**Background**

A builder of paint lines for vehicle bodies wants to replace hand spraying in its solvent-paint booths. Sprayers there work in fumes, and film thickness varies between shifts. It needs a floor-mounted six-axis robot arm that applies two-component paint with a rotary atomiser, without electrostatic charging.

**Goals**

- Reach 2,800 mm from the shoulder axis to the wrist centre, and come in to 700 mm. Turn at least 140° to either side.
- Carry 15 kg at the tool face, with its centre of mass up to 250 mm in front.
- Move the three main axes at 140°/s or more.
- Repeat taught points within ±0.5 mm.
- Change between two colours, fed at 7 bar, and throw away less than 50 ml of mixed paint.
- Let no hose hang free between forearm and tool, where it could touch wet paint.
- A full-speed overrun into an end stop may cost small parts, but no main structural part.

**Constraints**

- The booth is Zone 1 for solvent vapour (IEC 60079). The robot must be ready within 10 minutes of switching on. The control cabinet stands outside; clean compressed air is available.
- The floor frame has four M20 anchors on 440 × 460 mm and takes 620 kg, paint equipment included.
- Tool face: eight M6 on a 104 mm circle and two 4 mm dowels.
- Volume is 400 robots a year. Production cost should stay below €45,000 without the cabinet.
- The maker is a machine builder with its own machine shop. No tool for a single part may cost more than €25,000, and two fitters build each robot.

# The design

**What full stretch asks of the shoulder**

The worst static case is the arm held level at 2,800 mm with 15 kg on the tool face. From estimated link masses, gravity then asks about 3,040 N m at the shoulder (J2) and 830 N m at the elbow (J3); a load centred 250 mm ahead adds up to 37 N m to each. These two figures govern the design: every kilogram forward of the elbow costs shoulder torque.

At the wrist, a load 250 mm ahead of the flange lies 340 mm from the point where J5 and J6 meet. It gives J5 15 × 9.81 × 0.34 × sin 70° = 47 N m. J4 sees a lever of about 390 mm at most, or 57 N m. Their drives are rated at 70 and 95 N m.

**An elbow that folds past its own arm**

To come in to 700 mm with two equal links, the elbow must fold by 151°. If both links lay in one plane, their centrelines would be only 150 mm apart at 300 mm from the elbow, and the upper arm alone is about 270 mm wide there. So the upper arm stands to one side of the turret and the forearm swings past it, back in the plane of the turning axis. The price is twist in the upper arm.

Both links are 1,400 mm, because equal links fold shortest for a given reach. J3 stops at 155° of fold, with the wrist centre 2,800 × cos 77.5° = 606 mm from the shoulder.

**Keeping solvent vapour away from eight motors**

Flameproof housings would add metal round each motor, six of them ahead of the shoulder, where about 50 N m is left. Instead, pedestal, turret, upper arm and elbow housing are closed rooms flushed with clean air. The air passes from room to room through hollow joints and leaves at the front of the elbow housing, past a flow switch. At 150 l/min for eight minutes, 1,200 l goes through rooms estimated at 219 l, about 5.5 changes. IEC 60079-2 asks for five, so the true volume must be measured.

Cables use the same way. The tubes through J1 and J2 have 64 mm bores, and J3's has 44 mm. This rules out solid coaxial gearboxes, so each main axis has a bought hollow cycloidal reducer with its servo motor beside it on a spur pair.

| Axis | Total ratio | Motor at stall | Rated at joint | Gravity |
|---|---|---|---|---|
| J1 | 139 | 12 N m | 1,400 N m | none |
| J2 | 150 | 25 N m | 3,130 N m | 3,040 N m |
| J3 | 130 | 8 N m | 880 N m | 830 N m |

J2's reducer is rated at 3,136 N m. A balancer would give margin, but it would have to follow 184° of travel, to both sides of upright, so it is left out and the thin margin stays open. J3's motor is 193 mm long with brake and encoder, and the upper arm is 137 mm thick, so the motor lies in the elbow housing.

**Wrist motors at the elbow**

The three wrist motors with gearheads weigh 3 × 3.1 = 9.3 kg. Moving them out to the wrist would add about 9.3 × 9.81 × 1.14 = 104 N m at the shoulder, more than is left. They sit behind the nose plate and drive three shafts inside the forearm.

The forearm is a crescent-shaped 6063 extrusion, 883 mm long, with three 33 mm bores. Its shape leaves room above for the hoses. Each shaft is a 30 × 3 mm steel tube pressed onto hardened ends. At J4's rated 95 N m the tube winds up by 0.09° at the joint; a solid 15 mm bar of the same length would give 0.9°. The front ball bearing locates each shaft, and the rear one slides on a wave washer because the aluminium beam grows more than the steel.

**Hoses through the wrist**

A compact wrist with crossed 90° axes would leave the hoses outside, in the paint. Here J5 crosses J4 at 70°, J6 crosses J5 at 70°, and nested tubes with bevel gears leave the middle open. Curved nylon liners with 56 mm bores keep hoses and grease apart. The narrowest place is the hose guide, at 52 mm, for eight 6 mm tubes, a fibre and an earth wire.

The tool circle of 104 mm leads to a last knuckle 116 mm across. Outside its 110 mm thread only 3 mm of wall remains, so this knuckle is ductile iron while the larger one is aluminium. Wrist gears are 16MnCr5 or 42CrMo4, hardened and then lapped in pairs, which costs less than grinding flanks.

**Colour change close to the bell**

The mixed-paint hose has a 4 mm bore and is 2.3 m long from mixer to bell: 12.6 mm² × 2,300 mm = 29 ml. With mixing at the turret, about 3 m more hose would add 38 ml and break the 50 ml limit. So valves, regulators, two metering pumps and mixer ride on the forearm. The bell's turbine, the pumps, valves and fittings are bought.

Twelve 10 mm hoses, five thin tubes and a fibre run outside the arm in four clamps, where they can be changed without opening a purged room.

**Castings at 400 a year**

The upper arm is about 1.75 m long. A die for it is far beyond €25,000, and a welded box would need long airtight seams and correction after welding. Pedestal, turret, upper arm and elbow housing are therefore sand castings on cores, machined at the interfaces. The pedestal is ductile iron, since its mass loads no axis. The others are A356-T6. Plates, brackets and flat covers are laser-cut or milled, with no tools of their own. The applicator's two elbow shells are moulded, as they are small.

**Stops that give way first**

J1 and J3 stop on soft S235 pins, 40 and 32 mm thick. J2 stops on an aluminium block keyed into the turret, whose two horns reach 72.5° round the joint to either side and are hollow at their ends. Polyurethane buffers take a slow touch. In a crash the pin bends or the block crushes, and is replaced.

**Building and servicing it**

1. The turret gets its motor plate, both reducers and stops, then goes onto the pedestal. The J1 and J2 motors follow through its slanted opening.
2. The upper arm is bolted on from inside, then the elbow housing with J3's drive.
3. Forearm, with the paint pumps, and wrist are built on the bench, so both fitters can work at once. The forearm bolts to the elbow housing, and the wrist slides onto its pinions.
4. Loom, covers, the other paint equipment, applicator and hoses come last.

In service, the J2 and then the J1 motor come out behind the turret cover, and J3's motor and the wrist drives behind the elbow housing's cover. The J2 and J3 brakes come out with their motors, so the arm is first driven slowly past its soft limit onto a stop, and the brake released, so that its own weight holds it there before a motor is unscrewed. For J2 the upper arm goes forward onto its block. For J3 it leans 30° back and the forearm folds down onto its pin, with the tool pointing away from the turret. Gravity's 3,040 N m presses on the block with 3,040 ÷ 0.194 = 15.7 kN, or 35 MPa in the hollow horn, and 830 N m bends the pin at about 41 MPa; the metals yield at some 160 and 225 MPa. If a drive is dead, a hoist takes the arm's weight while the brake is released and the arm is let down onto its stop. The wrist drives take their brakes along too, so the tool must hang at its lowest before they come out. The wrist comes off whole with seven M6 screws. Grease goes in from outside.

**Check against the brief**

- Reach: met, 2,800 mm. Inward: met, 606 mm. Past 155° of fold the bell would meet the turret in some wrist attitudes, so J3 stops there.
- Turning: met, 160° each way.
- 15 kg: to be tested. With its centre 250 mm in front, J2 and J3 each need up to 37 N m more, which leaves both under 2% in hand on estimated masses. The parts must be weighed before release; if they are too heavy, the forearm must be lightened or the drives enlarged.
- 140°/s: J2, the slowest, is geared for 160°/s. As a continuous speed it is missed when lifting at full stretch, which takes 3,040 × 2.44 = 7.4 kW from a 4.5 kW motor. J3 needs 830 × 2.44 = 2.0 kW before losses, all that its motor has. But no lift lasts longer than 91 ÷ 140 = 0.65 s at J2 or 180 ÷ 140 = 1.3 s at J3, and both torques lie far below the drives' peaks of 7,800 and 2,450 N m, so the motors stay for now. Their heat over a painting cycle must be worked out first, and a larger motor fitted where it is too much. Short strokes, and that heat, must be tested.
- ±0.5 mm: to be tested for an approach from one side. Missed on reversal: J4's gears alone have 0.0031 rad of play as cut, 1.2 mm at 400 mm. J5 and J6 have more. So each point must be taught from the side it is replayed from; ISO 9283 too measures repeatability from one side. The buyer has yet to be asked whether this will do.
- Two colours: met, with a valve each. 7 bar: the bought valves are rated at 10 bar; the acetal manifold is to be tested.
- Paint loss: 29 ml in the hose; mixer and valve volumes to be tested.
- Hoses: met, enclosed from mid-forearm to tool. Before that, a braided loop lies open beside the forearm.
- Overrun: to be tested on all three axes. The elbow would strike the floor at 119° of J2, so the block acts at 92°. With 2.5° of buffer and all 20.3° of the hollow horn crushed flat, the upper arm stands at 92 + 2.5 + 20.3 = 114.8°, its elbow still off the floor. A stretched arm would strike with its wrist before 107°, where the wrist centre lies 2,800 × sin 17° = 819 mm below the 830 mm high shoulder, so the crash energy must be set against the horn's crushing work, and the test must show that the horn stops it sooner. After a J2 crash the arm must come off for the block to be changed. J3's stop acts at 155° of fold, which gives its pin 10° more to bend in than one at 165°. If the pin bends further, the wrist can still strike the turret, slowed. This stays open: the pin needs the same sum, and another size if it absorbs too little.
- Zone 1: approval to be tested. The acetal manifold's face measures 23.5 × 10.8 = 254 cm², and IEC 60079-0 allows chargeable plastic 100 cm² in groups IIA and IIB. It, the acetal hose guide and the applicator's barrel, shells and head need a dissipative grade, which isn't in the model yet. Ready in 10 minutes: eight by calculation, to be tested.
- Mass: met by estimate, 530 + 20 = 550 kg of 620 kg. Anchors: met, four M20 on 440 × 460 mm. Tool face: met, eight M6 and two 4 mm dowel holes on 104 mm.
- Production and tool costs: not costed; quotes must be set against €45,000 and €25,000. Sand castings, lapped gears, bought drives and untooled plate parts serve it.

Other trade-offs remain. J2's soft limits go at 91°, just inside its block, so the stretched arm dips only 1° below level. With a bent elbow the wrist centre still comes down to floor level as far as 2,670 mm from the shoulder. Hose twist limits the sum of J4, J5 and J6 to about 540°. The first elbow housings need radiographs and a leak test.

design.py (build123d, millimetres) builds the pieces and their assembly, and ends with product, the parts list, where each made piece names the folder of its shop programs. Its other words: bodies: what moves as one, the first standing still; joins: how the copies of a body hold; joints: a tree, each at 0 in the pose drawn; stops: copies that meet at the end of a range; couples: gears, screws, belts and cables; cables: drawn only; order: each copy with the way it comes from, and how far; show: about six seconds of the product at work; stands: false if it is held, hung or bolted down; mounted: what a wall, door or bench holds; yearly: how many are made in a year; spec: the ratings, loads, sizes and flows of such a product; drives: what moves each axis; tools: tool points with their payload; harnesses: wires and cables with their ends, holds and runs, cut to length. Part 1 of 5:

FILE: design.py
"""Six-axis painting robot: 2800 mm reach, 15 kg payload, hollow offset wrist, air-purged arms."""
import math
from collections import namedtuple
from functools import cache

from build123d import *


# ---------------------------------------------------------------- axes and pose
SHOULDER_Z, UPPER_ARM, FOREARM = 830, 1400, 1400
WRIST_ANGLE, WRIST_OFFSET, FLANGE_AT = 70, 108.5, 90
J5_BEVEL, J6_BEVEL, BEVEL_MODULE = 36, 28, 3  # teeth, teeth, module
J1_POSE, J2_POSE, FOREARM_DIP, J5_POSE, J6_POSE = 27, 22, 27, -125, 13.5 * 360 / J6_BEVEL
J3_POSE = 90 + FOREARM_DIP - J2_POSE  # from the stretched arm
J1_RANGE, J2_RANGE, J3_RANGE, WRIST_RANGE = 160, 92, 155, 540
BELL_BEND_AT, BELL_ANGLE = 150, 60

BASE = Rot(0, 0, -J1_POSE)  # +x: the rear, where the cables enter
TURRET = Location()
ARM = Pos(0, 0, SHOULDER_Z) * Rot(0, -J2_POSE, 0)  # +z: from shoulder to elbow
FORE = ARM * Pos(0, 0, UPPER_ARM) * Rot(0, J2_POSE - FOREARM_DIP, 0)  # -x: from elbow to wrist
WRIST = FORE * Plane((-FOREARM, 0, 0), (0, 0, -1), (-1, 0, 0)).location  # z: J4, from the wrist point
SLANT = WRIST * Rot(0, WRIST_ANGLE, 0)  # z: J5
KNUCKLE = SLANT * Rot(0, 0, J5_POSE)
TO_J6 = Pos(0, 0, WRIST_OFFSET) * Rot(0, WRIST_ANGLE, 0)
HAND = KNUCKLE * TO_J6 * Rot(0, 0, J6_POSE)  # z: J6, from where it meets J5
TOOL = HAND * Pos(0, 0, FLANGE_AT)
TO_BELL = Pos(0, 0, BELL_BEND_AT) * Rot(0, BELL_ANGLE, 0)
BELL = TOOL * TO_BELL
OVER = Rot(180, 0, 0)

# ---------------------------------------------------------------- common sizes
PITCH = {3: 0.5, 4: 0.7, 5: 0.8, 6: 1, 8: 1.25, 9.73: 0.907, 10: 1.5, 12: 1.75, 13.16: 1.337, 16: 2, 20: 2.5, 20.96: 1.814, 36: 2}
CLEAR = {3: 3.4, 4: 4.5, 5: 5.5, 6: 6.6, 8: 9, 10: 11, 12: 13.5, 16: 17.5, 20: 22}
G18, G14, G12 = 9.73, 13.16, 20.96  # pipe threads G1/8, G1/4 and G1/2, ISO 228
PRESS, FIRM, SLIP, PILOT_PLAY = 0.04, 0.09, 0.04, 0.15  # on the diameter: knurled seats (half of it round a bearing, and in a gear that has a set screw), turned press fits, small and large pilots
LEAD_IN, RING_LEAD = 0.5, 1.5
DOWEL_SLOT = 1  # the room of a clocking dowel along its slot
GASKET, GASKET_GAP = 1.2, 1  # free and squeezed
COARSE, FINE, BEVEL_THINNING = 0.12, 0.06, 0.03  # off each tooth for backlash: ahead of a main reducer, in the wrist's spur pairs, and in its shimmed bevel pairs
SUNK_D = 9.2  # countersink for ISO 10642 M4
STOCK, DRAFT = 3, 2  # castings


def level(z):
    return Plane.XY.offset(z)


def side(y):
    """Looks toward -y; its coordinates are x and z."""
    return Plane.XZ.offset(-y)


def end(x):
    """Looks toward +x; its coordinates are y and z."""
    return Plane.YZ.offset(x)


def polar(r, angle, centre=(0, 0)):
    return centre[0] + r * math.cos(math.radians(angle)), centre[1] + r * math.sin(math.radians(angle))


def bolt_circle(d, count, start=None, centre=(0, 0)):
    return [polar(d / 2, (180 / count if start is None else start) + k * 360 / count, centre) for k in range(count)]


def both(points):
    """The points, and their mirror images across the upright axis."""
    return [*points, *[(-p[0], *p[1:]) for p in reversed(points) if p[0]]]


def grid(us, vs):
    return [(u, v) for u in us for v in vs]


def spots(plane, points=((0, 0),)):
    return [plane.location * Pos(*p) for p in points]


def up(places, by):
    return [p * Pos(0, 0, by) for p in places]


def back(places):
    return [p * OVER for p in places]


def within(frame, places):
    return [frame * p for p in places]


# A machined feature: z of each place points out of the metal. size: a diameter, or a pocket's sketch.
Cut = namedtuple("Cut", "kind places size depth")


def tapped(places, d, depth):
    return Cut("tap", places, d, depth)


def drilled(places, d, depth):
    return Cut("drill", places, d, depth)


def cleared(places, screw, depth):
    return Cut("drill", places, CLEAR[screw], depth)


def counterbored(places, d, depth):
    """By a flat-bottom drill, where no end mill reaches."""
    return Cut("flat drill", places, d, depth)


def countersunk(places, depth):
    return Cut("sunk", places, CLEAR[4], depth)


def reamed(places, d, depth):
    return Cut("ream", places, d, depth)


def bored(places, d, depth):
    return Cut("bore", places, d, depth)


def seat(places, d, depth):
    """An H7 bore with a lead-in."""
    return Cut("seat", places, d, depth)


def ring_lead(places, d):
    """The 30 degree cone that eases an O-ring into a seat."""
    return Cut("cone", places, d, RING_LEAD)


def pocket(places, sketch, depth):
    return Cut("pocket", places, sketch, depth)


def dowel_slot(centre, place, d, depth):
    """It points at the pilot or dowel that locates the piece, so its own dowel only clocks."""
    x, y, z = (place.inverse() * centre).position
    with BuildSketch() as shape:
        SlotCenterToCenter(DOWEL_SLOT, d + SLIP, rotation=math.degrees(math.atan2(y, x)))
    return pocket([place], shape.sketch, depth)


def dowel_pair(places, d, depth):
    return [reamed(places[:1], d, depth), dowel_slot(*places, d, depth)]


def faced(places, size, stock=STOCK + 2):
    """What stands above the places is cut away."""
    return Cut("pocket" if isinstance(size, Sketch) else "bore", up(places, stock), size, stock)


def tap_drill(d):
    core = d - PITCH[d]
    return round(core + 0.01, 1) if core < 13 else round(2 * core) / 2


def drill_points(cut):
    """The 118 degree cones at the ends of drilled passages."""
    cone = turned([(0, 0), (cut.size / 2, 0), (0, 0.3 * cut.size)])
    return [place * cone for place in back(up(cut.places, -cut.depth))]


def cutters(cut):
    r, depth = (0 if cut.kind == "pocket" else cut.size / 2), cut.depth
    with BuildPart() as tool:
        if cut.kind == "pocket":
            extrude(cut.size, depth, dir=(0, 0, -1))
        elif cut.kind == "tap":
            core, drilled_to = tap_drill(cut.size) / 2, depth + 3 * PITCH[cut.size]
            revolve(section([(0, 0), (r, 0), (r, -depth), (core, -depth), (core, -drilled_to), (0, -drilled_to - 0.36 * core)]), Axis.Z)
        elif cut.kind in ("seat", "sunk"):
            mouth = LEAD_IN if cut.kind == "seat" else SUNK_D / 2 - r
            revolve(section([(0, 0), (r + mouth, 0), (r, -mouth), (r, -depth), (0, -depth)]), Axis.Z)
        elif cut.kind == "passage":
            revolve(section([(0, 0), (r, 0), (r, -depth), (0, -depth - 0.6 * r)]), Axis.Z)
        elif cut.kind == "cone":
            revolve(section([(0, 0), (r + depth * math.tan(math.radians(30)), 0), (r, -depth), (0, -depth)]), Axis.Z)
        else:
            Cylinder(r, depth, align=(Align.CENTER, Align.CENTER, Align.MAX))
    return [place * tool.part for place in cut.places]


def machine(cuts):
    """Cuts the features into the part that is being built."""
    if cuts:
        add([tool for cut in cuts for tool in cutters(cut)], mode=Mode.SUBTRACT)


def outline(points, radius=0):
    """A polygon; a third number rounds that corner."""
    if sum(a[0] * b[1] - b[0] * a[1] for a, b in zip(points, [*points[1:], points[0]])) < 0:
        points = points[::-1]
    with BuildSketch() as shape:
        Polygon(*[p[:2] for p in points], align=None)
        for p in points:
            if r := (p[2] if len(p) > 2 else radius):
                fillet(shape.vertices().sort_by_distance((p[0], p[1], 0))[0], r)
    return shape.sketch


def oblong(u0, u1, v0, v1, radius=0):
    return outline([(u0, v0), (u1, v0), (u1, v1), (u0, v1)], radius)


def square(size, radius):
    return oblong(-size / 2, size / 2, -size / 2, size / 2, radius)


def discs(d, centres=((0, 0),)):
    with BuildSketch() as shape:
        with Locations(*centres):
            Circle(d / 2)
    return shape.sketch


def sector(r0, r1, half):
    """Part of a ring, so many degrees to either side of +x."""
    with BuildSketch() as shape:
        with BuildLine():
            for r, other, sense in ((r1, r0, 1), (r0, r1, -1)):
                ThreePointArc(polar(r, -sense * half), (r, 0), polar(r, sense * half))
                Line(polar(r, sense * half), polar(other, sense * half))
        make_face()
    return shape.sketch


def inset(sketch, by):
    with BuildSketch() as shape:
        add(Face(sketch.face().outer_wire().offset_2d(-by)))
    return shape.sketch


def section(points):
    """Half of a round piece, as (radius, z)."""
    return Plane.XZ * outline(points)


def steps(outside, inside=None):
    """A turned profile from lists z, diameter, z, diameter, ..., z; the corners that stand out get a lead-in."""
    def side_of(sizes):
        return [(d / 2, z) for z0, d, z1 in zip(sizes[::2], sizes[1::2], sizes[2::2]) for z in (z0, z1)]
    return eased(side_of(outside) + side_of(inside or (outside[0], 0, outside[-1]))[::-1])


def eased(points):
    """Chamfers the square outer corners of a counter-clockwise profile."""
    result = []
    for a, b, c in zip([points[-1], *points], points, [*points[1:], points[0]]):
        u, v = Vector(a[:2]) - Vector(b[:2]), Vector(c[:2]) - Vector(b[:2])
        if b[0] and abs(u.dot(v)) < 1e-6 and u.cross(v).Z < 0 and min(u.length, v.length) > 2.5 * LEAD_IN:
            result += [tuple(Vector(b) + w.normalized() * LEAD_IN)[:2] for w in (u, v)]
        else:
            result.append(b)
    return result


def turned(profile, cuts=()):
    with BuildPart() as piece:
        revolve(section(profile), Axis.Z)
        machine(cuts)
    return piece.part


def plate(sketch, thickness, cuts=(), plane=Plane.XY):
    with BuildPart() as piece:
        extrude(plane * sketch, thickness, dir=plane.z_dir)
        machine(cuts)
    return piece.part


def mound(plane, sketch, height, radius=0, draft=DRAFT):
    """A drafted boss on the plane, rounded at its top; a negative height hangs below it."""
    with BuildPart() as boss:
        extrude(sketch, abs(height), dir=(0, 0, math.copysign(1, height)))
        flanks = [f for f in boss.faces() if abs(f.normal_at().Z) < 0.5]
        add(boss.part.solid().draft(flanks, Plane.XY, math.copysign(1, height) * draft), mode=Mode.REPLACE)
        if radius:
            fillet(boss.faces().sort_by(Axis.Z)[-1 if height > 0 else 0].edges(), radius)
    return plane.location * boss.part


def gasket(sketch, window, holes):
    with BuildPart() as piece:
        with BuildSketch():
            add(sketch)
            add(window, mode=Mode.SUBTRACT)
            add(discs(CLEAR[6], holes), mode=Mode.SUBTRACT)
        extrude(amount=GASKET)
    return piece.part


# ---------------------------------------------------------------- zero marks
# With its marks in line an axis stands within one motor turn of zero, and the encoder's angle gives the rest.
# J1 to J3 have a scribed plate, stuck on at calibration, against a notch; the wrist axes have two dimples each.
WITNESS, WITNESS_T, SCRIBE, WITNESS_PAD = 18, 1, 0.3, 26


def make_witness_plate():
    return plate(square(WITNESS, 1), WITNESS_T, [pocket(spots(level(WITNESS_T)), oblong(-WITNESS, WITNESS, -SCRIBE / 2, SCRIBE / 2), SCRIBE)])


def rim_pad(y, r, angle, length, depth=10):
    """A flat cast on a round rim, along the y axis."""
    return mound(side(y), Rot(0, 0, angle) * oblong(r - depth, r, -WITNESS_PAD / 2, WITNESS_PAD / 2, 3.5), length)


def on_rim_pad(y, r, angle, along):
    return side(y).location * Rot(0, 0, angle) * Pos(r, 0) * Rot(0, 90 - math.copysign(DRAFT, along), 0) * Pos(-along, 0)


def zero_notch(place):
    return bored([place], 4, 6)


def zero_dimple(frame, r, z):
    return drilled(within(frame, spots(side(-r), [(0, z)])), 3, 2)


# ---------------------------------------------------------------- gear teeth
# The hardened flanks are lapped with their mates instead of ground; the backlash covers the growth in the quench and the centres' errors
def half_tooth(module, teeth, r, thinning):
    """Half the angle, in radians, that a 20 degree involute tooth fills at radius r."""
    angle = math.radians(20)
    roll = math.acos(min(1, module * teeth / 2 * math.cos(angle) / r))
    return (math.pi / 2 - thinning / module) / teeth + math.tan(angle) - angle - math.tan(roll) + roll


def tip_d(module, teeth):
    return module * (teeth + 2)


def tooth_gaps(module, teeth, thinning, z0, z1):
    """What the hob takes out of a blank; a tooth stands on +x."""
    root, tip = module * (teeth / 2 - 1.25), module * (teeth / 2 + 1.1)
    start = max(root, module * teeth / 2 * math.cos(math.radians(20)))
    radii = [start + (tip - start) * (k / 5) ** 1.5 for k in range(6)]
    flank = [polar(r, 180 / teeth - math.degrees(half_tooth(module, teeth, r, thinning))) for r in radii]
    foot = [(flank[0][0] * root / start, flank[0][1] * root / start)] if start > root else []
    with BuildPart() as gap:
        with BuildSketch(level(z0)):
            with BuildLine():
                Spline(*flank)
                Spline(*[(x, -y) for x, y in flank])
                Polyline(flank[0], *foot, *[(x, -y) for x, y in (*foot, flank[0])])
                Polyline(flank[-1], (tip + 0.2, 0), (flank[-1][0], -flank[-1][1]))
            make_face()
        extrude(amount=z1 - z0, dir=(0, 0, 1))
    return [Rot(0, 0, (k + 0.5) * 360 / teeth) * gap.part for k in range(teeth)]


def meshing(line, turn, teeth, mate_teeth):
    """How far a gear is turned that lies in direction line from one turned by turn."""
    return line + 180 + (180 + (line - turn) * teeth) / mate_teeth


CONE = math.radians(90 - WRIST_ANGLE / 2)
BEVEL_FACE = {J5_BEVEL: 10, J6_BEVEL: 8}


def cone_length(teeth):
    return BEVEL_MODULE * teeth / 2 / math.sin(CONE)


def on_cone(length, height):
    """(radius, z) of a point so far from the apex and so high over the pitch cone."""
    return length * math.sin(CONE) + height * math.cos(CONE), length * math.cos(CONE) - height * math.sin(CONE)


def bevel_blank(teeth, outside, inside):
    """A bevel head, apex at the origin, on a body given as diameter, z, diameter, ..., z."""
    heel, toe = cone_length(teeth), cone_length(teeth) - BEVEL_FACE[teeth]

    def side_of(length, sizes):
        sizes = (on_cone(length, (sizes[0] / 2 - length * math.sin(CONE)) / math.cos(CONE))[1], *sizes)
        return [(d / 2, z) for z0, d, z1 in zip(sizes[::2], sizes[1::2], sizes[2::2]) for z in (z0, z1)]
    return eased([on_cone(toe, BEVEL_MODULE * toe / heel), on_cone(heel, BEVEL_MODULE), *side_of(heel, outside), *side_of(toe, inside)[::-1]])


def bevel_flank(teeth):
    """One flank of the gap on +x, at the heel, from root to tip: the involute of the back cone."""
    virtual = teeth / math.cos(CONE)
    pitch_r, points = BEVEL_MODULE * virtual / 2, []
    for height in (-1.2, -0.7, -0.35, 0, 0.4, 0.8, 1.2):
        r = pitch_r + height * BEVEL_MODULE
        angle = math.pi / virtual - half_tooth(BEVEL_MODULE, virtual, r, BEVEL_THINNING)
        x, z = on_cone(cone_length(teeth), r * math.cos(angle) - pitch_r)
        points.append(Vector(x, r * math.sin(angle), z))
    return points


def bevel_gear(teeth, profile, cuts=()):
    flank, heel = bevel_flank(teeth), cone_length(teeth)
    corners = flank + [Vector(p.X, -p.Y, p.Z) for p in reversed(flank)]
    gap = Solid.make_loft([Wire.make_polygon([p * (length / heel) for p in corners]) for length in (heel - BEVEL_FACE[teeth] - 1, heel + 3)], True)
    with BuildPart() as gear:
        revolve(section(profile), Axis.Z)
        with PolarLocations(0, teeth):
            add(gap, mode=Mode.SUBTRACT)
        machine(cuts)
    return gear.part


Key = namedtuple("Key", "width height length sunk")  # DIN 6885 A
KEYS = {15: Key(5, 5, 20, 3), 24: Key(8, 7, 32, 4), 28: Key(8, 7, 32, 4)}


def keyway_top(bore):
    return bore / 2 + KEYS[bore].height - KEYS[bore].sunk + 0.3


def key_outline(bore):
    with BuildSketch() as shape:
        SlotOverall(KEYS[bore].length, KEYS[bore].width)
    return shape.sketch


def key_spot(bore, z):
    """On the +x side of a shaft along z."""
    return Plane((bore / 2, 0, z), (0, 0, 1), (1, 0, 0)).location


def key_seat(bore, *zs):
    return pocket([key_spot(bore, z) for z in zs], key_outline(bore), KEYS[bore].sunk)


def make_key(bore):
    return plate(key_outline(bore), KEYS[bore].height, plane=level(-KEYS[bore].sunk))


def spur_gear(profile, module, teeth, thinning, face, keyed=0, cuts=()):
    with BuildPart() as gear:
        revolve(section(profile), Axis.Z)
        add(tooth_gaps(module, teeth, thinning, *face), mode=Mode.SUBTRACT)
        if keyed:
            extrude(oblong(0, keyway_top(keyed), -KEYS[keyed].width / 2, KEYS[keyed].width / 2), 100, both=True, mode=Mode.SUBTRACT)
        machine(cuts)
    return gear.part


# ---------------------------------------------------------------- standard parts
Ring = namedtuple("Ring", "bore outer width")
CAP_HEAD = {3: (5.5, 2.5), 4: (7, 3), 5: (8.5, 4), 6: (10, 5), 8: (13, 6), 10: (16, 8), 12: (18, 10), 16: (24, 14), 20: (30, 17)}  # ISO 4762: head, key


def make_screw(d, length):
    head, key = CAP_HEAD[d]
    with BuildPart() as screw:
        revolve(section(steps((-length, d, 0, head, d))), Axis.Z)
        with BuildSketch(level(d)):
            RegularPolygon(key / 2, 6, major_radius=False)
        extrude(amount=-0.55 * d, mode=Mode.SUBTRACT)
    return screw.part


def make_sunk_screw():
    sunk = (SUNK_D - 8.96) / 2
    with BuildPart() as screw:
        revolve(section([(0, -sunk), (4.48, -sunk), (2, 2 - SUNK_D / 2), (2, -sunk - 12), (0, -sunk - 12)]), Axis.Z)
        with BuildSketch():
            RegularPolygon(1.25, 6, major_radius=False)
        extrude(amount=-2, mode=Mode.SUBTRACT)
    return screw.part


M20_WASHER = Ring(21, 34, 3)
WASHERS = {6: Ring(6.4, 12, 1.6), 12: Ring(13, 30, 6), 16: Ring(17, 40, 6)}  # ISO 7089; the two large ones DIN 7349


def make_washer(size):
    return plate(discs(size.outer) - discs(size.bore), size.width)


def make_wave_washer(size, height, waves=3):
    rise = (height - size.width) / 2
    with BuildPart() as washer:
        with BuildLine(mode=Mode.PRIVATE):
            rims = [Spline(*[(*polar(d / 2, a), rise * (1 + math.cos(math.radians(waves * a)))) for a in range(0, 360, 15)], periodic=True) for d in size[:2]]
        add(Solid.extrude(Face.make_surface_from_curves(*[rim.edge() for rim in rims]), (0, 0, size.width)))
    return washer.part


def make_pin(d, length):
    return turned(steps((0, d, length)))


def make_inner_ring(size, race=0):
    shoulder = size.bore + 0.35 * (size.outer - size.bore)
    groove = (0.9, shoulder - 2 * race, size.width - 0.9, shoulder) if race else ()
    return turned(steps((0, shoulder, *groove, size.width), (0, size.bore, size.width)))


def make_outer_ring(size, race=0):
    # The rolling elements and their cage are one band, which runs in a race where only they locate the ring
    band, lip = size.bore + 0.35 * (size.outer - size.bore) + 0.2 - 2 * race, size.outer - 0.35 * (size.outer - size.bore)
    return turned(steps((0, size.outer, size.width), (0, lip, 1, band, size.width - 1, lip, size.width)))


def make_o_ring(bore, cord):
    with BuildPart() as ring:
        Torus((bore + cord) / 2, cord / 2)
    return ring.part


def make_set_screw(d, length):
    return turned(steps((-length, d, 0)))


def make_socket_plug(thread, length, key):
    with BuildPart() as plug:
        revolve(section(steps((-length, thread, 0))), Axis.Z)
        with BuildSketch():
            RegularPolygon(key / 2, 6, major_radius=False)
        extrude(amount=-5, mode=Mode.SUBTRACT)
    return plug.part


def make_needle_bearing(size):
    # Cup and needles are one piece
    return turned(steps((0, size.outer, size.width), (0, 0, 1, size.bore + SLIP, size.width)))


def make_lip_seal(size):
    r, outer, w = size.bore / 2, size.outer / 2, size.width
    t = (outer - r) / 4
    return turned([(r + t, 0), (outer, 0), (outer, w), (outer - t, w), (outer - t, w / 4), (r + 2 * t, w / 4), (r + 1.2 * t, 0.85 * w), (r, 0.85 * w), (r, 0.7 * w)])


# ---------------------------------------------------------------- main drives
# Each is a servo motor, a spur pair and a hollow cycloidal reducer. z runs from the carrier's face toward the motor.
# Grease goes in by a nipple on the outside of the casting, through gears and reducer, and out at the rim of the hub.
# The outlet's plug is a vent that spares the seals; it is unscrewed to regrease, and no cover comes off.
# Reducers, servos and main seals have the sizes of their class, not of one catalogue number
Servo = namedtuple("Servo", "frame pilot circle screw shaft length")
Drive = namedtuple("Drive", "flange circle count screw body carrier out_circle out_count out_screw length tube bearing seal module pinion gear ratio servo")
DRIVES = {
    1: Drive(347, 322, 12, 12, 296, 256, 200, 9, 16, 100, 70, Ring(80, 100, 10), Ring(70, 90, 10), 2, 22, 88, 34.86, Servo(130, 110, 145, 8, 24, 150)),
    2: Drive(410, 382, 16, 12, 354, 310, 250, 12, 16, 100, 70, Ring(80, 100, 10), Ring(70, 90, 10), 2.5, 20, 84, 35.61, Servo(174, 114.3, 200, 10, 28, 180)),
    3: Drive(244, 224, 10, 10, 202, 176, 140, 9, 12, 72, 50, Ring(60, 78, 10), Ring(50, 72, 8), 2, 22, 78, 36.75, Servo(130, 110, 145, 8, 24, 125)),
}
CASE_GAP, CASE_FLANGE, CASE_PILOT, CARRIER_PILOT = 8, 26, 15, 4
CASE_GROOVE, MOTOR_GROOVE = 7, 2.5  # O-rings, from the end of each pilot
RIB_FROM, RIB_TO, RIB_STEP = 38, 54, 16  # the case's shoulder between the two main bearings
GEAR_AT, GEAR_FACE, GEAR_ROOM, BEARING_AT, SEAL_TO, MOTOR_AT = 4, 20, 27, 28, 49, 52  # past the reducer's end, but for the gear's face width
SERVO_FLANGE, SERVO_SHAFT, SERVO_BRAKE, SERVO_ENCODER, ENCODER_D = 15.5, 49, 36, 32, 84
PINION_FACE, PINION_LENGTH, SET_SCREW_AT = 22, 41, 32
HUB_WALL, SPOT_FACE = {1: 35, 2: 25, 3: 27}, 2
DRAIN_TO, DRAIN_RIM, DRAIN_UNDER, DRAIN_D, GREASE_RIB = {1: 160, 2: 180, 3: 200}, {1: 199.2, 2: 235.5, 3: 133.4}, {1: 18, 2: 12, 3: 12}, 8, 26
MOTOR_PLATE_AT = 20  # past the reducer's end: J1's gear room and motor seat are a casting of their own
J1_FACE, J2_FACE, J3_FACE = 280, -240, -235
MOTOR_TO = {1: 72, 2: 122.5, 3: -7}
SEAT = {  # in the casting that carries the case; +x points to the motor
    1: Pos(0, 0, J1_FACE) * Rot(0, 0, MOTOR_TO[1]),
    2: Pos(0, J2_FACE, SHOULDER_Z) * Rot(-90, 0, 0) * Rot(0, 0, MOTOR_TO[2]),
    3: Pos(0, J3_FACE, 0) * Rot(-90, 0, 0) * Rot(0, 0, MOTOR_TO[3]),
}
HUB = {1: Pos(0, 0, J1_FACE), 2: Pos(0, J2_FACE, 0) * Rot(-90, 0, 0), 3: Pos(0, J3_FACE, UPPER_ARM) * Rot(-90, 0, 0)}  # in the one that takes the carrier
CASE = {1: TURRET * SEAT[1], 2: TURRET * SEAT[2], 3: FORE * SEAT[3]}
CARRIER = {1: BASE * HUB[1], 2: ARM * HUB[2], 3: ARM * HUB[3]}
SOCKETS_TO = {1: -90, 2: -105, 3: -90 - MOTOR_TO[3]}
POST_D, POST_SCREW, POST_THREAD, POST_TAPPED, LONG_POST, SHORT_POST = 16, 10, 14, 16, 200, 100


def centres(j):
    return DRIVES[j].module * (DRIVES[j].pinion + DRIVES[j].gear) / 2


def pinion_room(j):
    return tip_d(DRIVES[j].module, DRIVES[j].pinion) + 6


def motor_spot(j):
    return Pos(centres(j), 0, DRIVES[j].length + MOTOR_AT)


GEAR = {j: CASE[j] * Pos(0, 0, d.length + GEAR_AT) for j, d in DRIVES.items()}
MOTOR = {j: CASE[j] * motor_spot(j) * Rot(0, 0, SOCKETS_TO[j]) for j in DRIVES}
MOTOR_REAR = {j: MOTOR[j] * Pos(0, 0, d.servo.length) for j, d in DRIVES.items()}
ROTOR = {j: CASE[j] * motor_spot(j) * Rot(0, 0, meshing(0, 0, d.gear, d.pinion)) for j, d in DRIVES.items()}
PINION = {j: ROTOR[j] * Pos(0, 0, -SERVO_SHAFT) for j in DRIVES}


def case_holes(j):
    d = DRIVES[j]
    return back(spots(level(d.length - CASE_PILOT), bolt_circle(d.circle, d.count)))


def carrier_holes(j):
    return back(spots(level(0), bolt_circle(DRIVES[j].out_circle, DRIVES[j].out_count)))


def carrier_dowel(j):
    return spots(level(0), [(DRIVES[j].out_circle / 2, 0)])


def carrier_seats(j):
    return up(carrier_holes(j), HUB_WALL[j] - SPOT_FACE)


def drain(j):
    return back(spots(level(0), [polar(DRIVES[j].out_circle / 2, DRAIN_TO[j])]))


def grease_outlet(j):
    return Rot(0, 0, DRAIN_TO[j]) * end(DRAIN_RIM[j]).location * Pos(0, -DRAIN_UNDER[j])


def grease_way(place, length, d=tap_drill(G14)):
    return [tapped([place], G14, 10), Cut("passage", [place], d, length)]


def outlet_cuts(j):
    return grease_way(HUB[j] * grease_outlet(j), DRAIN_RIM[j] - DRIVES[j].out_circle / 2 + DRAIN_D / 2 + 1)


def gear_holes(j, z):
    return spots(level(z), bolt_circle(DRIVES[j].tube + 34, 6))


def motor_holes(j):
    return spots(level(0), bolt_circle(DRIVES[j].servo.circle, 4))


def motor_pad(j):
    return square(DRIVES[j].servo.frame + 2, round(0.14 * DRIVES[j].servo.frame))


def case_o_ring(j):
    """Bore and cord; the pilot's seat squeezes it by a sixth."""
    return DRIVES[j].body - 5, 3


def motor_o_ring(j):
    return round(DRIVES[j].servo.pilot - 3), 2


def main_seal(j):
    return Ring(DRIVES[j].carrier, DRIVES[j].carrier + 16, 10)


def past_reducer(j, z):
    return [SEAT[j] * Pos(0, 0, DRIVES[j].length + z) * OVER]


def reducer_seat_cuts(j, mouth, pilot_to=1):
    """Recess, pilot and threads for a reducer's case."""
    d = DRIVES[j]
    return [
        bored(past_reducer(j, mouth - d.length), d.flange + 4, d.length - CASE_PILOT - mouth),
        seat(past_reducer(j, -CASE_PILOT), d.body, CASE_PILOT + pilot_to),
        tapped(within(SEAT[j], case_holes(j)), d.screw, 22),
    ]


def gear_room_cuts(j, start=0):
    """Grease room, bearing and seal seats from the reducer's side; the motor seat from the other."""
    d = DRIVES[j]
    bearing_to, motor = BEARING_AT + d.bearing.width, [SEAT[j] * motor_spot(j) * Rot(0, 0, SOCKETS_TO[j])]
    return [
        bored(past_reducer(j, 1), tip_d(d.module, d.gear) + 8, GEAR_ROOM - 1),
        seat(past_reducer(j, GEAR_ROOM), d.bearing.outer, bearing_to - GEAR_ROOM),
        seat(past_reducer(j, bearing_to), d.seal.outer, SEAL_TO - bearing_to),
        bored(past_reducer(j, SEAL_TO), d.tube + 4, MOTOR_AT - SEAL_TO + STOCK + 1),
        faced(motor, motor_pad(j)),
        seat(motor, d.servo.pilot, 6),
        bored(up(motor, -6), pinion_room(j), MOTOR_AT - 6 - start),
        tapped(within(motor[0], motor_holes(j)), d.servo.screw, 17),
    ]


def hub_cuts(j, spot_faced=bored):
    """Pilot, cable bore, spot-faced bolt holes, dowel slot and grease drain for a reducer's carrier."""
    d = DRIVES[j]
    return [
        seat([HUB[j] * Pos(0, 0, CARRIER_PILOT)], d.carrier, CARRIER_PILOT),
        seat([HUB[j]], d.tube - 4, HUB_WALL[j] + 1),
        spot_faced(within(HUB[j], up(carrier_seats(j), SPOT_FACE)), WASHERS[d.out_screw].outer + 2, SPOT_FACE),
        cleared(back(within(HUB[j], carrier_holes(j))), d.out_screw, HUB_WALL[j]),
        dowel_slot(HUB[j], HUB[j] * carrier_dowel(j)[0], 10, 12),
        drilled(back(within(HUB[j], drain(j))), DRAIN_D, DRAIN_UNDER[j]),
    ]


def make_grease_nipple():
    with BuildPart() as nipple:
        add(screwed_in(G14, 7, 14, 5, 10, 0))
        with Locations((0, 0, 12)):
            Sphere(3.25)
    return nipple.part


def make_grease_vent():
    return screwed_in(G14, 7, 14, 12, 11, 0)


def make_reducer_case(j):
    d, flange_to = DRIVES[j], DRIVES[j].length - CASE_PILOT
    groove, pilot = d.length - CASE_GROOVE, d.body - PILOT_PLAY
    profile = steps((CASE_GAP, d.body, flange_to - CASE_FLANGE, d.flange, flange_to, pilot, groove - 2, case_o_ring(j)[0], groove + 2, pilot, d.length),
                    (CASE_GAP, main_seal(j).outer, CASE_GAP + 10, d.carrier + 0.2, RIB_FROM + 0.1, d.carrier - RIB_STEP + 0.2, RIB_TO - 0.1, d.carrier + 0.2, d.length))
    return turned(profile, [cleared(back(case_holes(j)), d.screw, CASE_FLANGE)])


def make_reducer_carrier(j):
    d = DRIVES[j]
    profile = steps((0, d.carrier - PILOT_PLAY, CARRIER_PILOT + 1, d.carrier, RIB_FROM, d.carrier - RIB_STEP, RIB_TO, d.carrier, d.length - 4),
                    (0, d.tube + 21, 4, d.tube, d.length - 30.2, d.tube + 50.2, d.length - 4))
    return turned(profile, [tapped(carrier_holes(j), d.out_screw, 28), reamed(back(carrier_dowel(j)), 10, 12), drilled(drain(j), DRAIN_D, d.length)])


def make_reducer_input(j):
    d = DRIVES[j]
    return turned(steps((-30 - GEAR_AT, d.tube + 50, 0, d.tube + 16 - SLIP, 3), (-30 - GEAR_AT, d.tube + 4, 3)), [tapped(gear_holes(j, 0), 6, 14)])


def centre_gear_profile(j):
    d, shoulder = DRIVES[j], BEARING_AT - GEAR_AT
    top = shoulder + d.bearing.width
    return steps((0, tip_d(d.module, d.gear), GEAR_FACE, d.bearing.bore + 5, shoulder, d.bearing.bore, top), (0, d.tube + 16, 4, d.tube + 3, top))


def centre_gear_cuts(j):
    return [bored(gear_holes(j, GEAR_FACE), 11, 7), cleared(gear_holes(j, GEAR_FACE), 6, GEAR_FACE)]


def centre_gear(j):
    return spur_gear(centre_gear_profile(j), DRIVES[j].module, DRIVES[j].gear, COARSE, (0, GEAR_FACE), cuts=centre_gear_cuts(j))


def make_j1_centre_gear():
    return centre_gear(1)


def make_j2_centre_gear():
    return centre_gear(2)


def make_j3_centre_gear():
    return centre_gear(3)


def pinion_hub(j):
    return DRIVES[j].servo.shaft + 14


def pinion_profile(j):
    d = DRIVES[j]
    return steps((0, tip_d(d.module, d.pinion), PINION_FACE, pinion_hub(j), PINION_LENGTH), (0, d.servo.shaft, PINION_LENGTH))


def set_screw_spot(j):
    return Plane((0, pinion_hub(j) / 2, SET_SCREW_AT), (1, 0, 0), (0, 1, 0)).location


def pinion_cuts(j):
    return [tapped([set_screw_spot(j)], 6, 9)]


def motor_pinion(j):
    d = DRIVES[j]
    return spur_gear(pinion_profile(j), d.module, d.pinion, COARSE, (0, PINION_FACE), d.servo.shaft, pinion_cuts(j))


def make_motor_pinion():
    return motor_pinion(1)


def make_shoulder_pinion():
    return motor_pinion(2)


def cable_tube_profile(j):
    d, top = DRIVES[j], DRIVES[j].length + MOTOR_AT + 5
    return steps((0, d.tube + 20, 4, d.tube, top), (0, d.tube - 6, top))


def make_cable_tube():
    return turned(cable_tube_profile(1))


def make_elbow_cable_tube():
    return turned(cable_tube_profile(3))


def cut_square(size, corner):
    with BuildSketch() as shape:
        Rectangle(size, size)
        chamfer(shape.vertices(), corner)
    return shape.sketch


def make_servo_stator(j):
    s = DRIVES[j].servo
    with BuildPart() as stator:
        extrude(cut_square(s.frame, 0.1 * s.frame), SERVO_FLANGE)
        extrude(cut_square(s.frame - 2, 0.29 * s.frame), s.length)
        extrude(discs(s.pilot - SLIP), -2 * MOTOR_GROOVE)
        extrude(level(-MOTOR_GROOVE) * (discs(s.pilot) - discs(motor_o_ring(j)[0])), 1.35, both=True, mode=Mode.SUBTRACT)
        revolve(section(steps((-6, s.shaft + 6.2, 22, 0.55 * s.frame + 2, s.length + 1))), Axis.Z, mode=Mode.SUBTRACT)
        machine([cleared(up(motor_holes(j), SERVO_FLANGE), s.screw, SERVO_FLANGE)])
    return stator.part


def make_servo_rotor(j):
    s = DRIVES[j].servo
    profile = steps((-SERVO_SHAFT, s.shaft, PINION_LENGTH - SERVO_SHAFT, s.shaft + 6, 22.2, 0.55 * s.frame, s.length - 0.2, 20, s.length + SERVO_BRAKE + 12))
    return turned(profile, [key_seat(s.shaft, PINION_LENGTH / 2 - SERVO_SHAFT)])


def can(d, z0, length, bore, depth, socket):
    """A brake's or encoder's housing, with its socket on +x."""
    with BuildPart() as housing:
        extrude(level(z0) * discs(d), length)
        fillet(housing.edges().sort_by(Axis.Z)[-1], 3)
        with Locations((d / 2, 0, z0 + length / 2)):
            Box(12, *socket)
        extrude(level(z0) * discs(bore), depth, mode=Mode.SUBTRACT)
    return housing.part


def make_servo_brake(j):
    return can(DRIVES[j].servo.frame - 16, 0, SERVO_BRAKE, 20.2, SERVO_BRAKE, (24, 18))


def make_servo_encoder():
    return can(ENCODER_D, SERVO_BRAKE, SERVO_ENCODER, 20.2, 13, (16, 12))


def tie_post(length):
    """Profile, and a hole for a tommy bar."""
    return steps((-POST_THREAD, POST_SCREW, -3, 7.8, 0, POST_D, length)), [drilled(spots(end(POST_D / 2), [(0, length - 5)]), 4, POST_D)]


def make_tie_post():
    return turned(*tie_post(LONG_POST))


def make_short_tie_post():
    return turned(*tie_post(SHORT_POST))


# ---------------------------------------------------------------- pedestal
# z, front x and half width, flank's half width and its two ends, rear x and half width
PEDESTAL_ROWS = [(18, -208, 200, 254, -168, 120, 248, 176), (105, -205, 194, 237, -170, 136, 246, 168), (258, -139, 174, 215, -107, 171, 242, 124)]
PEDESTAL_FLOOR, PEDESTAL_TOP, PEDESTAL_WALL, COLLAR_TOP, COLLAR_D = 18, 270, 14, 296, 408
FOOT_X, FOOT_Y, FOOT_H, ANCHORS = 250, 262, 35, grid((-220, 220), (-230, 230))
FOOT_SPANS = [(x, y) for x in ((-FOOT_X, -105), (135, FOOT_X)) for y in ((-FOOT_Y, -140), (140, FOOT_Y))]
LUG_ANGLE, LUG_HALF, LUG_TOP, BUMPER = -38, 46, 320, 30
BUMPER_SPOTS = [Rot(0, 0, LUG_ANGLE) * Pos(224, way * (LUG_HALF + BUMPER / 2), PEDESTAL_TOP) for way in (-1, 1)]
PANEL = Plane((250, 52, 137), (0, 1, 0), (1, 0, 0))
PANEL_W, PANEL_H, PANEL_T = 284, 224, 6
PANEL_SCREWS = [p for p in grid((-130, 0, 130), (-100, 0, 100)) if p != (0, 0)]
PANEL_OUTLINE, PANEL_WINDOW = oblong(-PANEL_W / 2, PANEL_W / 2, -PANEL_H / 2, PANEL_H / 2, 8), oblong(-114, 114, -84, 84, 20)
HATCH_Z, HATCH_D, HATCH_OPENING, HATCH_T, HATCH_SCREWS = 14, 344, 296, 5, bolt_circle(322, 8)
PLUG_SPOT, PLUG_BOSS, INLET_SPOT = spots(end(254), [(-157, 187)]), 108, spots(end(244), [(-132, 85)])
PEDESTAL_POST, EARTH_SPOT = (back(spots(level(J1_FACE - HUB_WALL[1]), [p])) for p in ((42, 16), (112, 66)))
J1_MARK = 52


def pedestal_plan(row, wall=0):
    z, front, nose, flank, x0, x1, rear, tail = row
    half = [(rear, tail, 22), (x1, flank, 150), (x0, flank, 30), (front, nose, 30)]
    plan = outline(half + [(x, -y, r) for x, y, r in reversed(half)])
    return level(z) * (inset(plan, wall) if wall else plan)


@cache
def pedestal_skin():
    with BuildPart() as skin:
        edge = [Pos(0, 0, rise) * pedestal_plan(PEDESTAL_ROWS[-1], by) for rise, by in ((6, 3), (10, 7.5), (12, 13))]
        loft([pedestal_plan(row, 0.01) for row in PEDESTAL_ROWS] + edge, ruled=True)
        floor = level(PEDESTAL_FLOOR)
        add(mound(floor, discs(COLLAR_D), COLLAR_TOP - PEDESTAL_FLOOR, 4, 1.2))
        add(mound(floor, oblong(100, PANEL.origin.X + 8, -99, 203, 10), 240, 5, 1.2))
        for xs, ys in FOOT_SPANS:
            add(mound(floor, oblong(*xs, *ys, 22), FOOT_H + 2 - PEDESTAL_FLOOR, 4))
            add(mound(floor, oblong(*xs, *ys, 22), -PEDESTAL_FLOOR - STOCK))
        add(mound(floor, discs(HATCH_D + 6), HATCH_Z - STOCK - PEDESTAL_FLOOR))
        add(mound(level(PEDESTAL_TOP - 14).rotated((0, 0, LUG_ANGLE)), oblong(222, 265, -LUG_HALF, LUG_HALF, 8), LUG_TOP - PEDESTAL_TOP + 14, 4))
        add(mound(Plane(PLUG_SPOT[0]).offset(-130), discs(PLUG_BOSS + 4), 130 + STOCK, 5))
    return skin.part


@cache
def pedestal_room():
    with BuildPart() as room:
        loft([pedestal_plan(row, PEDESTAL_WALL) for row in PEDESTAL_ROWS], ruled=True)
        split(bisect_by=level(PEDESTAL_FLOOR + PEDESTAL_WALL + 2))
        split(bisect_by=level(J1_FACE - HUB_WALL[1]), keep=Keep.BOTTOM)
        extrude(PANEL.offset(-90) * PANEL_WINDOW, 130)
        extrude(level(-30) * discs(HATCH_OPENING), 80)
        extrude(level(200) * discs(DRIVES[1].tube - 12), 130)
    return room.part


def pedestal_cuts():
    return [
        faced(spots(level(J1_FACE + CARRIER_PILOT)), DRIVES[1].body + 10, COLLAR_TOP - J1_FACE),
        *hub_cuts(1, drilled),
        drilled(spots(level(FOOT_H + STOCK), ANCHORS), 35, STOCK),
        cleared(back(spots(level(0), ANCHORS)), 20, FOOT_H + 2),
        cleared(up(BUMPER_SPOTS, 1), 8, 2),
        tapped(BUMPER_SPOTS, 8, 15),
        *[faced(back(spots(level(0), [(sum(xs) / 2, sum(ys) / 2)])), oblong(-76, 76, -64, 64, 10)) for xs, ys in FOOT_SPANS],
        reamed(back(spots(level(0), [(-170, -228), (-170, 228)])), 14, 16),  # floor dowels
        faced(back(spots(level(HATCH_Z))), HATCH_D + 8),
        tapped(back(spots(level(HATCH_Z), HATCH_SCREWS)), 6, 12),
        tapped(PEDESTAL_POST, POST_SCREW, POST_TAPPED),
        tapped(EARTH_SPOT, 6, 12),
        faced(spots(PANEL), oblong(-153, 162, -130, 130, 10), 18),
        tapped(spots(PANEL, PANEL_SCREWS), 6, 10),
        faced(PLUG_SPOT, PLUG_BOSS),
        tapped(PLUG_SPOT, 36, 22),
        drilled(PLUG_SPOT, 20, 110),
        faced(INLET_SPOT, 50),
        tapped(INLET_SPOT, G14, 14),
    ]


def casting(skin, room, cuts):
    with BuildPart() as piece:
        add(skin)
        add(room, mode=Mode.SUBTRACT)
        machine(cuts)
    return piece.part


def make_pedestal():
    return casting(pedestal_skin(), pedestal_room(), pedestal_cuts() + outlet_cuts(1))


def make_anchor_bolt():  # it ends at the floor
    return make_screw(20, FOOT_H + M20_WASHER.width)


def make_bumper():
    with BuildPart() as bumper:
        extrude(oblong(-10, 42, -BUMPER / 2, BUMPER / 2, 5), 46)
        fillet(bumper.faces().sort_by(Axis.Z)[-1].edges(), 3)
        machine([bored(spots(level(46)), 14, 8), cleared(spots(level(46)), 8, 46)])
    return bumper.part


FRAME_AT, FRAME_T, FRAME_SCREWS = (-6, -10), 33, grid((-75, 75), (-38, 38))
FRAME_OUTLINE, FRAME_WINDOW = oblong(-85, 85, -48, 48, 4), oblong(-62, 62, -32, 32, 7)
PANEL_FACE = PANEL.offset(GASKET_GAP + PANEL_T)
FRAME = PANEL_FACE.location * Pos(*FRAME_AT, GASKET_GAP)
FRAME_LIP = inset(FRAME_WINDOW, 3)
CONNECTION_PLATE_CUTS = [
    cleared(spots(level(PANEL_T), PANEL_SCREWS), 6, PANEL_T),
    pocket(spots(level(PANEL_T), [FRAME_AT]), FRAME_LIP, PANEL_T),
    tapped(within(Pos(*FRAME_AT), spots(level(PANEL_T), FRAME_SCREWS)), 6, PANEL_T),
]
TRANSIT_SCREWS = spots(Plane((0, 48, FRAME_T - 12), (1, 0, 0), (0, 1, 0)), [(-48, 0), (48, 0)])
TRANSIT_FLANGE, TRANSIT_FLANGE_T, TRANSIT_PLAY = oblong(-66, 66, -36, 36, 7), 6, 0.3  # the frame clamps it on the gasket
FRAME_CUTS = [
    pocket(spots(level(FRAME_T)), inset(FRAME_WINDOW, -TRANSIT_PLAY), FRAME_T),
    pocket(back(spots(level(0))), TRANSIT_FLANGE, TRANSIT_FLANGE_T),
    cleared(spots(level(FRAME_T), FRAME_SCREWS), 6, FRAME_T),
    bored(TRANSIT_SCREWS, 11, 6),
    tapped(up(TRANSIT_SCREWS, -6), 6, 10),
]
TRANSIT_GLANDS = {"signal": (-44, -10, 22), "main power": (-16, 12, 20), "wrist power": (12, 12, 18), "brakes": (6, -14, 14), "pumps": (32, -12, 12), "earth": (42, 18, 7)}
SOCKET_H, PARTITION_AT, PARTITION_H = 12, -24, 40  # a wall keeps the intrinsically safe sockets from the others
TRANSIT_SOCKETS = {  # plug, place, width
    "signal": ("JST PHD 2x12", -42, -14, 30), "wrist": ("Micro-Fit 2x9", -2, -14, 32), "pumps": ("Micro-Fit 2x4", 30, -14, 17),
    "main": ("Mini-Fit 2x7", -2, 14, 34), "shoulder": ("Mega-Fit 2x3", 30, 14, 22), "earth": ("lead", 50, 14, 10),
    "flow": ("M8 3", -51, 16, 12), "pressure": ("M8 4", -34, 16, 12),
}


def make_connection_plate():
    return plate(PANEL_OUTLINE, PANEL_T, CONNECTION_PLATE_CUTS)


def make_transit_frame():
    return plate(FRAME_OUTLINE, FRAME_T, FRAME_CUTS)


def make_cable_transit():
    with BuildPart() as transit:
        extrude(inset(TRANSIT_FLANGE, TRANSIT_PLAY), TRANSIT_FLANGE_T)
        extrude(FRAME_WINDOW, FRAME_T + 4)
        extrude(oblong(PARTITION_AT - 1, PARTITION_AT + 1, -28, 28), -PARTITION_H)
        for plug, u, v, width in TRANSIT_SOCKETS.values():
            extrude(oblong(u - width / 2, u + width / 2, v - 8, v + 8, 1), -SOCKET_H)
        for u, v, d in TRANSIT_GLANDS.values():
            extrude(discs(d + 5, [(u, v)]), FRAME_T + 12)
    return transit.part


def make_panel_gasket():
    return gasket(PANEL_OUTLINE, PANEL_WINDOW, PANEL_SCREWS)


def make_transit_gasket():
    return gasket(FRAME_OUTLINE, FRAME_LIP, FRAME_SCREWS)


def make_purge_plug():
    with BuildPart() as plug:
        revolve(section(steps((-18, 36, 0, 92, 16))), Axis.Z)
        extrude(level(16) * Rot(0, 0, -20) * oblong(-21, 21, -21, 21, 4), 22)
    return plug.part


def make_purge_inlet():
    with BuildPart() as inlet:
        revolve(section(steps((-10, G14, 0, 44, 5, 14, 21))), Axis.Z)
        with BuildSketch(level(5)):
            RegularPolygon(17, 6)
        extrude(amount=9)
        machine([drilled(spots(level(21)), 8, 31)])
    return inlet.part

def make_purge_elbow():
    with BuildPart() as elbow:
        extrude(level(14) * discs(24), 30)
        fillet(elbow.edges().sort_by(Axis.Z)[-1], 3)
        extrude(end(-30) * discs(22, [(0, 29)]), 30)
        machine([drilled(back(spots(level(14))), 14, 7), drilled(back(spots(level(14))), 8, 17), drilled(back(spots(end(-30), [(0, 29)])), 12, 32)])
    return elbow.part


# On the floor plate, and changed through the connection plate's window: junction board, encoder battery, purge pressure switch and relief valve
HATCH = Pos(0, 0, HATCH_Z - GASKET_GAP - HATCH_T)
BOARD_W, BOARD_H, BOARD_T, BOARD_AT, STANDOFF = 110, 80, 1.6, (-55, 0), 10
BOARD_HOLES = grid((-50, 50), (-35, 35))
STANDOFF_SPOTS = within(Pos(*BOARD_AT), spots(level(HATCH_T), BOARD_HOLES))
BATTERY_SPOT, SWITCH_SPOT, BOX_EARS = Pos(60, -70, HATCH_T), Pos(-20, 100, HATCH_T), spots(level(0), [(-42, 0), (42, 0)])
BOX_SCREWS = within(BATTERY_SPOT, BOX_EARS) + within(SWITCH_SPOT, BOX_EARS)
PURGE_RELIEF_SPOT = spots(level(HATCH_T), [(-85, 90)])
FLOOR_PLATE_CUTS = [
    cleared(spots(level(HATCH_T), HATCH_SCREWS), 6, HATCH_T),
    tapped(STANDOFF_SPOTS, 3, HATCH_T),
    tapped(BOX_SCREWS, 4, HATCH_T),
    drilled([SWITCH_SPOT], 5, HATCH_T),
    tapped(PURGE_RELIEF_SPOT, G14, HATCH_T),
]
BOX_H, EAR_T = 34, 5


def make_floor_plate():
    return plate(discs(HATCH_D), HATCH_T, FLOOR_PLATE_CUTS)


def make_floor_gasket():
    return gasket(discs(HATCH_D), discs(HATCH_OPENING), HATCH_SCREWS)


def make_junction_board():
    return plate(oblong(-BOARD_W / 2, BOARD_W / 2, -BOARD_H / 2, BOARD_H / 2), BOARD_T, [drilled(spots(level(BOARD_T), BOARD_HOLES), 3.2, BOARD_T)])


def make_standoff():
    with BuildPart() as standoff:
        with BuildSketch():
            RegularPolygon(2.75, 6, major_radius=False)
        extrude(amount=STANDOFF)
        extrude(discs(3), -HATCH_T)
        extrude(level(STANDOFF) * discs(3), -7, mode=Mode.SUBTRACT)
    return standoff.part


def eared_box(sketch):
    with BuildPart() as box:
        extrude(sketch, BOX_H)
        fillet(box.faces().sort_by(Axis.Z)[-1].edges(), 3)
        extrude(oblong(-48, 48, -8, 8, 4), EAR_T)
        machine([cleared(up(BOX_EARS, EAR_T), 4, EAR_T)])
    return box.part


def make_battery():
    return eared_box(oblong(-34, 34, -17, 17, 5))


def make_pressure_switch():
    return eared_box(discs(58))


def make_purge_relief_valve():
    return screwed_in(G14, HATCH_T, 22, 20, 24, 0)


# ---------------------------------------------------------------- turret
TURRET_HALF, TURRET_R, TURRET_FRONT, TURRET_REAR, TURRET_WALL = 225, 242, -220, 235, 10
SKIRT_Z, SKIRT_BAND, SKIRT_D, LEG_Z, LEG_X, APRON_Z, PAD_Y = 300, 333, 426, 388, 107, 445, -234
J2_MOUTH = -231
J1_CORE_D = DRIVES[1].body - 5
OPENING_SLANT = 20  # on the far side
OPENING = Plane((0, TURRET_REAR, 444), (-1, 0, 0), (0, *polar(1, OPENING_SLANT)))
TURRET_DOME = outline(both([(208, 648, 207), (208, 10, 110)]))
TURRET_DOME_H, DOME_FLANGE, DOME_WALL, DOME_RIM = 105, 8, 6, 20
SHELF_X, SHELF_Z = 226, 610
SHELF_SCREWS = spots(end(SHELF_X), [(y, SHELF_Z - 28) for y in (-130, 90)])
J2_RING_D, J2_MARK = 440, 20
STOP_R, STOP_D, STOP_TIP, STOP_FACE, STOP_SOCKET, STOP_BOSS = 255, 40, PEDESTAL_TOP + 6, LEG_Z + 5, 90, 42
STOP = Rot(0, 0, 180 + LUG_ANGLE) * Pos(STOP_R, 0)
STOP_X, STOP_Y = polar(STOP_R, 180 + LUG_ANGLE)
STOP_TOP, STOP_SCREW_WALL = STOP_FACE + STOP_SOCKET, 22
STOP_RIBS, STOP_NICHE = [(LEG_Z - 2, 427), (452, STOP_TOP + 14)], (420, 459)
STOP_SCREW = back(spots(side(STOP_Y + STOP_D / 2 + STOP_SCREW_WALL), [(STOP_X, STOP_TOP - 11)]))
# J2's stop lies behind the arm's flange, in the gap round the reducer: a lug of the arm meets a buffer in either horn of a block that is keyed into the turret.
# The buffers take a slow touch, and the horns the drive's peak. A crash crushes the hollow horn and spares the castings; the block is then changed
HORN_IN, HORN_OUT, HORN_T, J2_LUG_HALF, J2_BUFFER_STROKE = 179, 206.5, 26, 13, 2.5  # the last two in degrees
HORN_HALF = 180 - J2_RANGE - J2_LUG_HALF - J2_BUFFER_STROKE
TONGUE_HALF, TONGUE_TO, TONGUE_CORNER, TONGUE_ROOT, TONGUE_PLAY, TONGUE_SUNK = 25, 236, 4.5, 3.5, 0.15, 9
J2_STOP = side(J2_MOUTH + HORN_T).location * Pos(0, SHOULDER_Z) * Rot(0, 0, -90)  # on the pocket's floor; +x: down
J2_STOP_SCREWS, J2_STOP_PAD_R = grid((220,), (-12, 12)), 233
J2_BUFFER, HORN_BORE_PLAY, HORN_BORE_R, HORN_BORE_LEAN = Ring(10, 18, 70), 0.5, 194, 9  # the straight bore leans inward, to stay within the curved horn
J2_BUFFER_TILT = math.radians(HORN_BORE_LEAN + J2_BUFFER_STROKE)
J2_BUFFER_PROUD = (HORN_BORE_R * math.sin(math.radians(J2_BUFFER_STROKE)) - J2_BUFFER.outer / 2 * math.sin(J2_BUFFER_TILT)) / math.cos(J2_BUFFER_TILT)
J2_BUFFER_TIPS = [Rot(0, 0, sense * HORN_HALF) * Pos(HORN_BORE_R, 0, HORN_T / 2) * Rot(0, 0, -sense * HORN_BORE_LEAN) * Rot(-sense * 90, 0, 0) * Pos(0, 0, J2_BUFFER_PROUD) for sense in (-1, 1)]
J1_INLET = SEAT[1] * end(SKIRT_D / 2).location * Pos(0, DRIVES[1].length + 7)  # grease
J2_INLET_Y, J2_INLET_Z = J2_FACE + DRIVES[2].length + 8, SHOULDER_Z + 33  # grease, between two screws of the case
J2_INLET = back(spots(end(-222.7), [(J2_INLET_Y, J2_INLET_Z)]))[0]
MOTOR_PLATE_D, MOTOR_PLATE_T, MOTOR_PLATE_PILOT, MOTOR_PLATE_SUNK = 360, 16, 6, 9
MOTOR_PLATE_SCREWS, MOTOR_PLATE_DOWEL = bolt_circle(DRIVES[1].circle, 6), [(-DRIVES[1].circle / 2, 0)]
MOTOR_PLATE_LAND = faced(back(past_reducer(1, MOTOR_PLATE_AT)), MOTOR_PLATE_D + 17)
TURRET_POSTS = [Pos(62, -28, J1_FACE + DRIVES[1].length + MOTOR_AT + STOCK), Pos(53, J2_FACE + DRIVES[2].length + MOTOR_AT + STOCK, SHOULDER_Z + 24) * Rot(-90, 0, 0)]


def along_edge(sketch, by, count):
    """Screw places, evenly spaced so far inside an outline."""
    line = inset(sketch, by).wire()
    return [(round(p.X), round(p.Y)) for p in (line.position_at(k / count) for k in range(count))]


TURRET_DOME_SCREWS = along_edge(TURRET_DOME, 10, 14)


def turret_profile(wall=0):
    half, r, leg = TURRET_HALF - wall, TURRET_R - wall, LEG_X + wall
    with BuildSketch() as shape:
        with Locations((0, SHOULDER_Z)):
            Circle(r)
        add(oblong(-half, half, 0, 2 * SHOULDER_Z), mode=Mode.INTERSECT)
        add(outline(both([(half, SHOULDER_Z), (half, LEG_Z + wall, 24), (leg, LEG_Z + wall, 20), (leg, APRON_Z + wall, 8)])))
        fillet(shape.vertices().group_by(Axis.Y)[-1], 80)
    return shape.sketch


def shelf_pad(wall=0):
    pad = oblong(200, SHELF_X + 5 - wall, SHELF_Z - 46 + wall / 2, SHELF_Z - 8 - wall / 2, 3)
    return [mound(side(0), pad, length, 2, 1.1) for length in (152 - wall, wall - 128)]


@cache
def turret_skin():
    with BuildPart() as skin:
        add(mound(side(0), turret_profile(), -TURRET_FRONT, 12, 1.1))
        add(mound(side(0), turret_profile(), -TURRET_REAR, 12, 1.1))
        add([mound(side(0), oblong(STOP_X - STOP_BOSS - 3, STOP_X + STOP_D / 2 + 16, *zs, 10), 16 - TURRET_REAR, 3, 1.1) for zs in STOP_RIBS])
        add(mound(side(TURRET_REAR + 10), oblong(-TURRET_R - 20, STOP_X + STOP_D / 2 + 6, *STOP_NICHE, 8), TURRET_REAR + 14 - STOP_Y + STOP_D / 2, 3, 1.1), mode=Mode.SUBTRACT)
        split(bisect_by=OPENING.offset(STOCK), keep=Keep.BOTTOM)
        revolve(section([(0, SKIRT_Z - STOCK - 5), (SKIRT_D / 2 + 3, SKIRT_Z - STOCK), (SKIRT_D / 2 + 3, SKIRT_BAND), (SKIRT_D / 2, SKIRT_BAND + 4), (SKIRT_D / 2, APRON_Z + 20), (0, APRON_Z + 20)]), Axis.Z)
        add(mound(side(TURRET_FRONT + 14), discs(J2_RING_D, [(0, SHOULDER_Z)]), TURRET_FRONT + 14 - J2_MOUTH + STOCK))
        add(mound(Plane(J2_STOP), sector(HORN_OUT, J2_STOP_PAD_R, 16), HORN_T + STOCK))
        add(shelf_pad())
        for xs in ((-219, -116), (116, 219)):  # fork-lift pads
            add(mound(side(TURRET_FRONT + 14), oblong(*xs, 406, 482, 12), TURRET_FRONT + 14 - PAD_Y, 3, 8))
    return skin.part


def motor_bosses(j, foot=0):
    """The metal round the centre gear's bearing and under the motor."""
    d = DRIVES[j]
    pad = Pos(centres(j), 0) * Rot(0, 0, SOCKETS_TO[j]) * motor_pad(j)
    return [mound(level(d.length + foot), plan, MOTOR_AT + STOCK - foot, radius) for plan, radius in ((discs(d.bearing.outer + 70), 3), (pad, 1))]


def drive_boss(j):
    """The metal that stands inside a casting round reducer, gears and motor seat."""
    d = DRIVES[j]
    with BuildPart() as boss:
        add(mound(level(0), discs(d.flange + 34), d.length + 26, 22))
        add(mound(level(d.length), discs(tip_d(d.module, d.gear) + 36), GEAR_ROOM + 11, 8))
        add(motor_bosses(j))
    return SEAT[j] * boss.part


def drive_core(j):
    """The cored bore that is left for machining."""
    d, less = DRIVES[j], 2 * STOCK
    ends = (d.length - CASE_PILOT - STOCK, d.length + 14, d.length + GEAR_ROOM - STOCK, d.length + MOTOR_AT + 20)
    return SEAT[j] * turned(steps((-40, d.flange + 4 - less, ends[0], d.body - less, ends[1], tip_d(d.module, d.gear) + 8 - less, ends[2], d.tube + 4 - less, ends[3])))
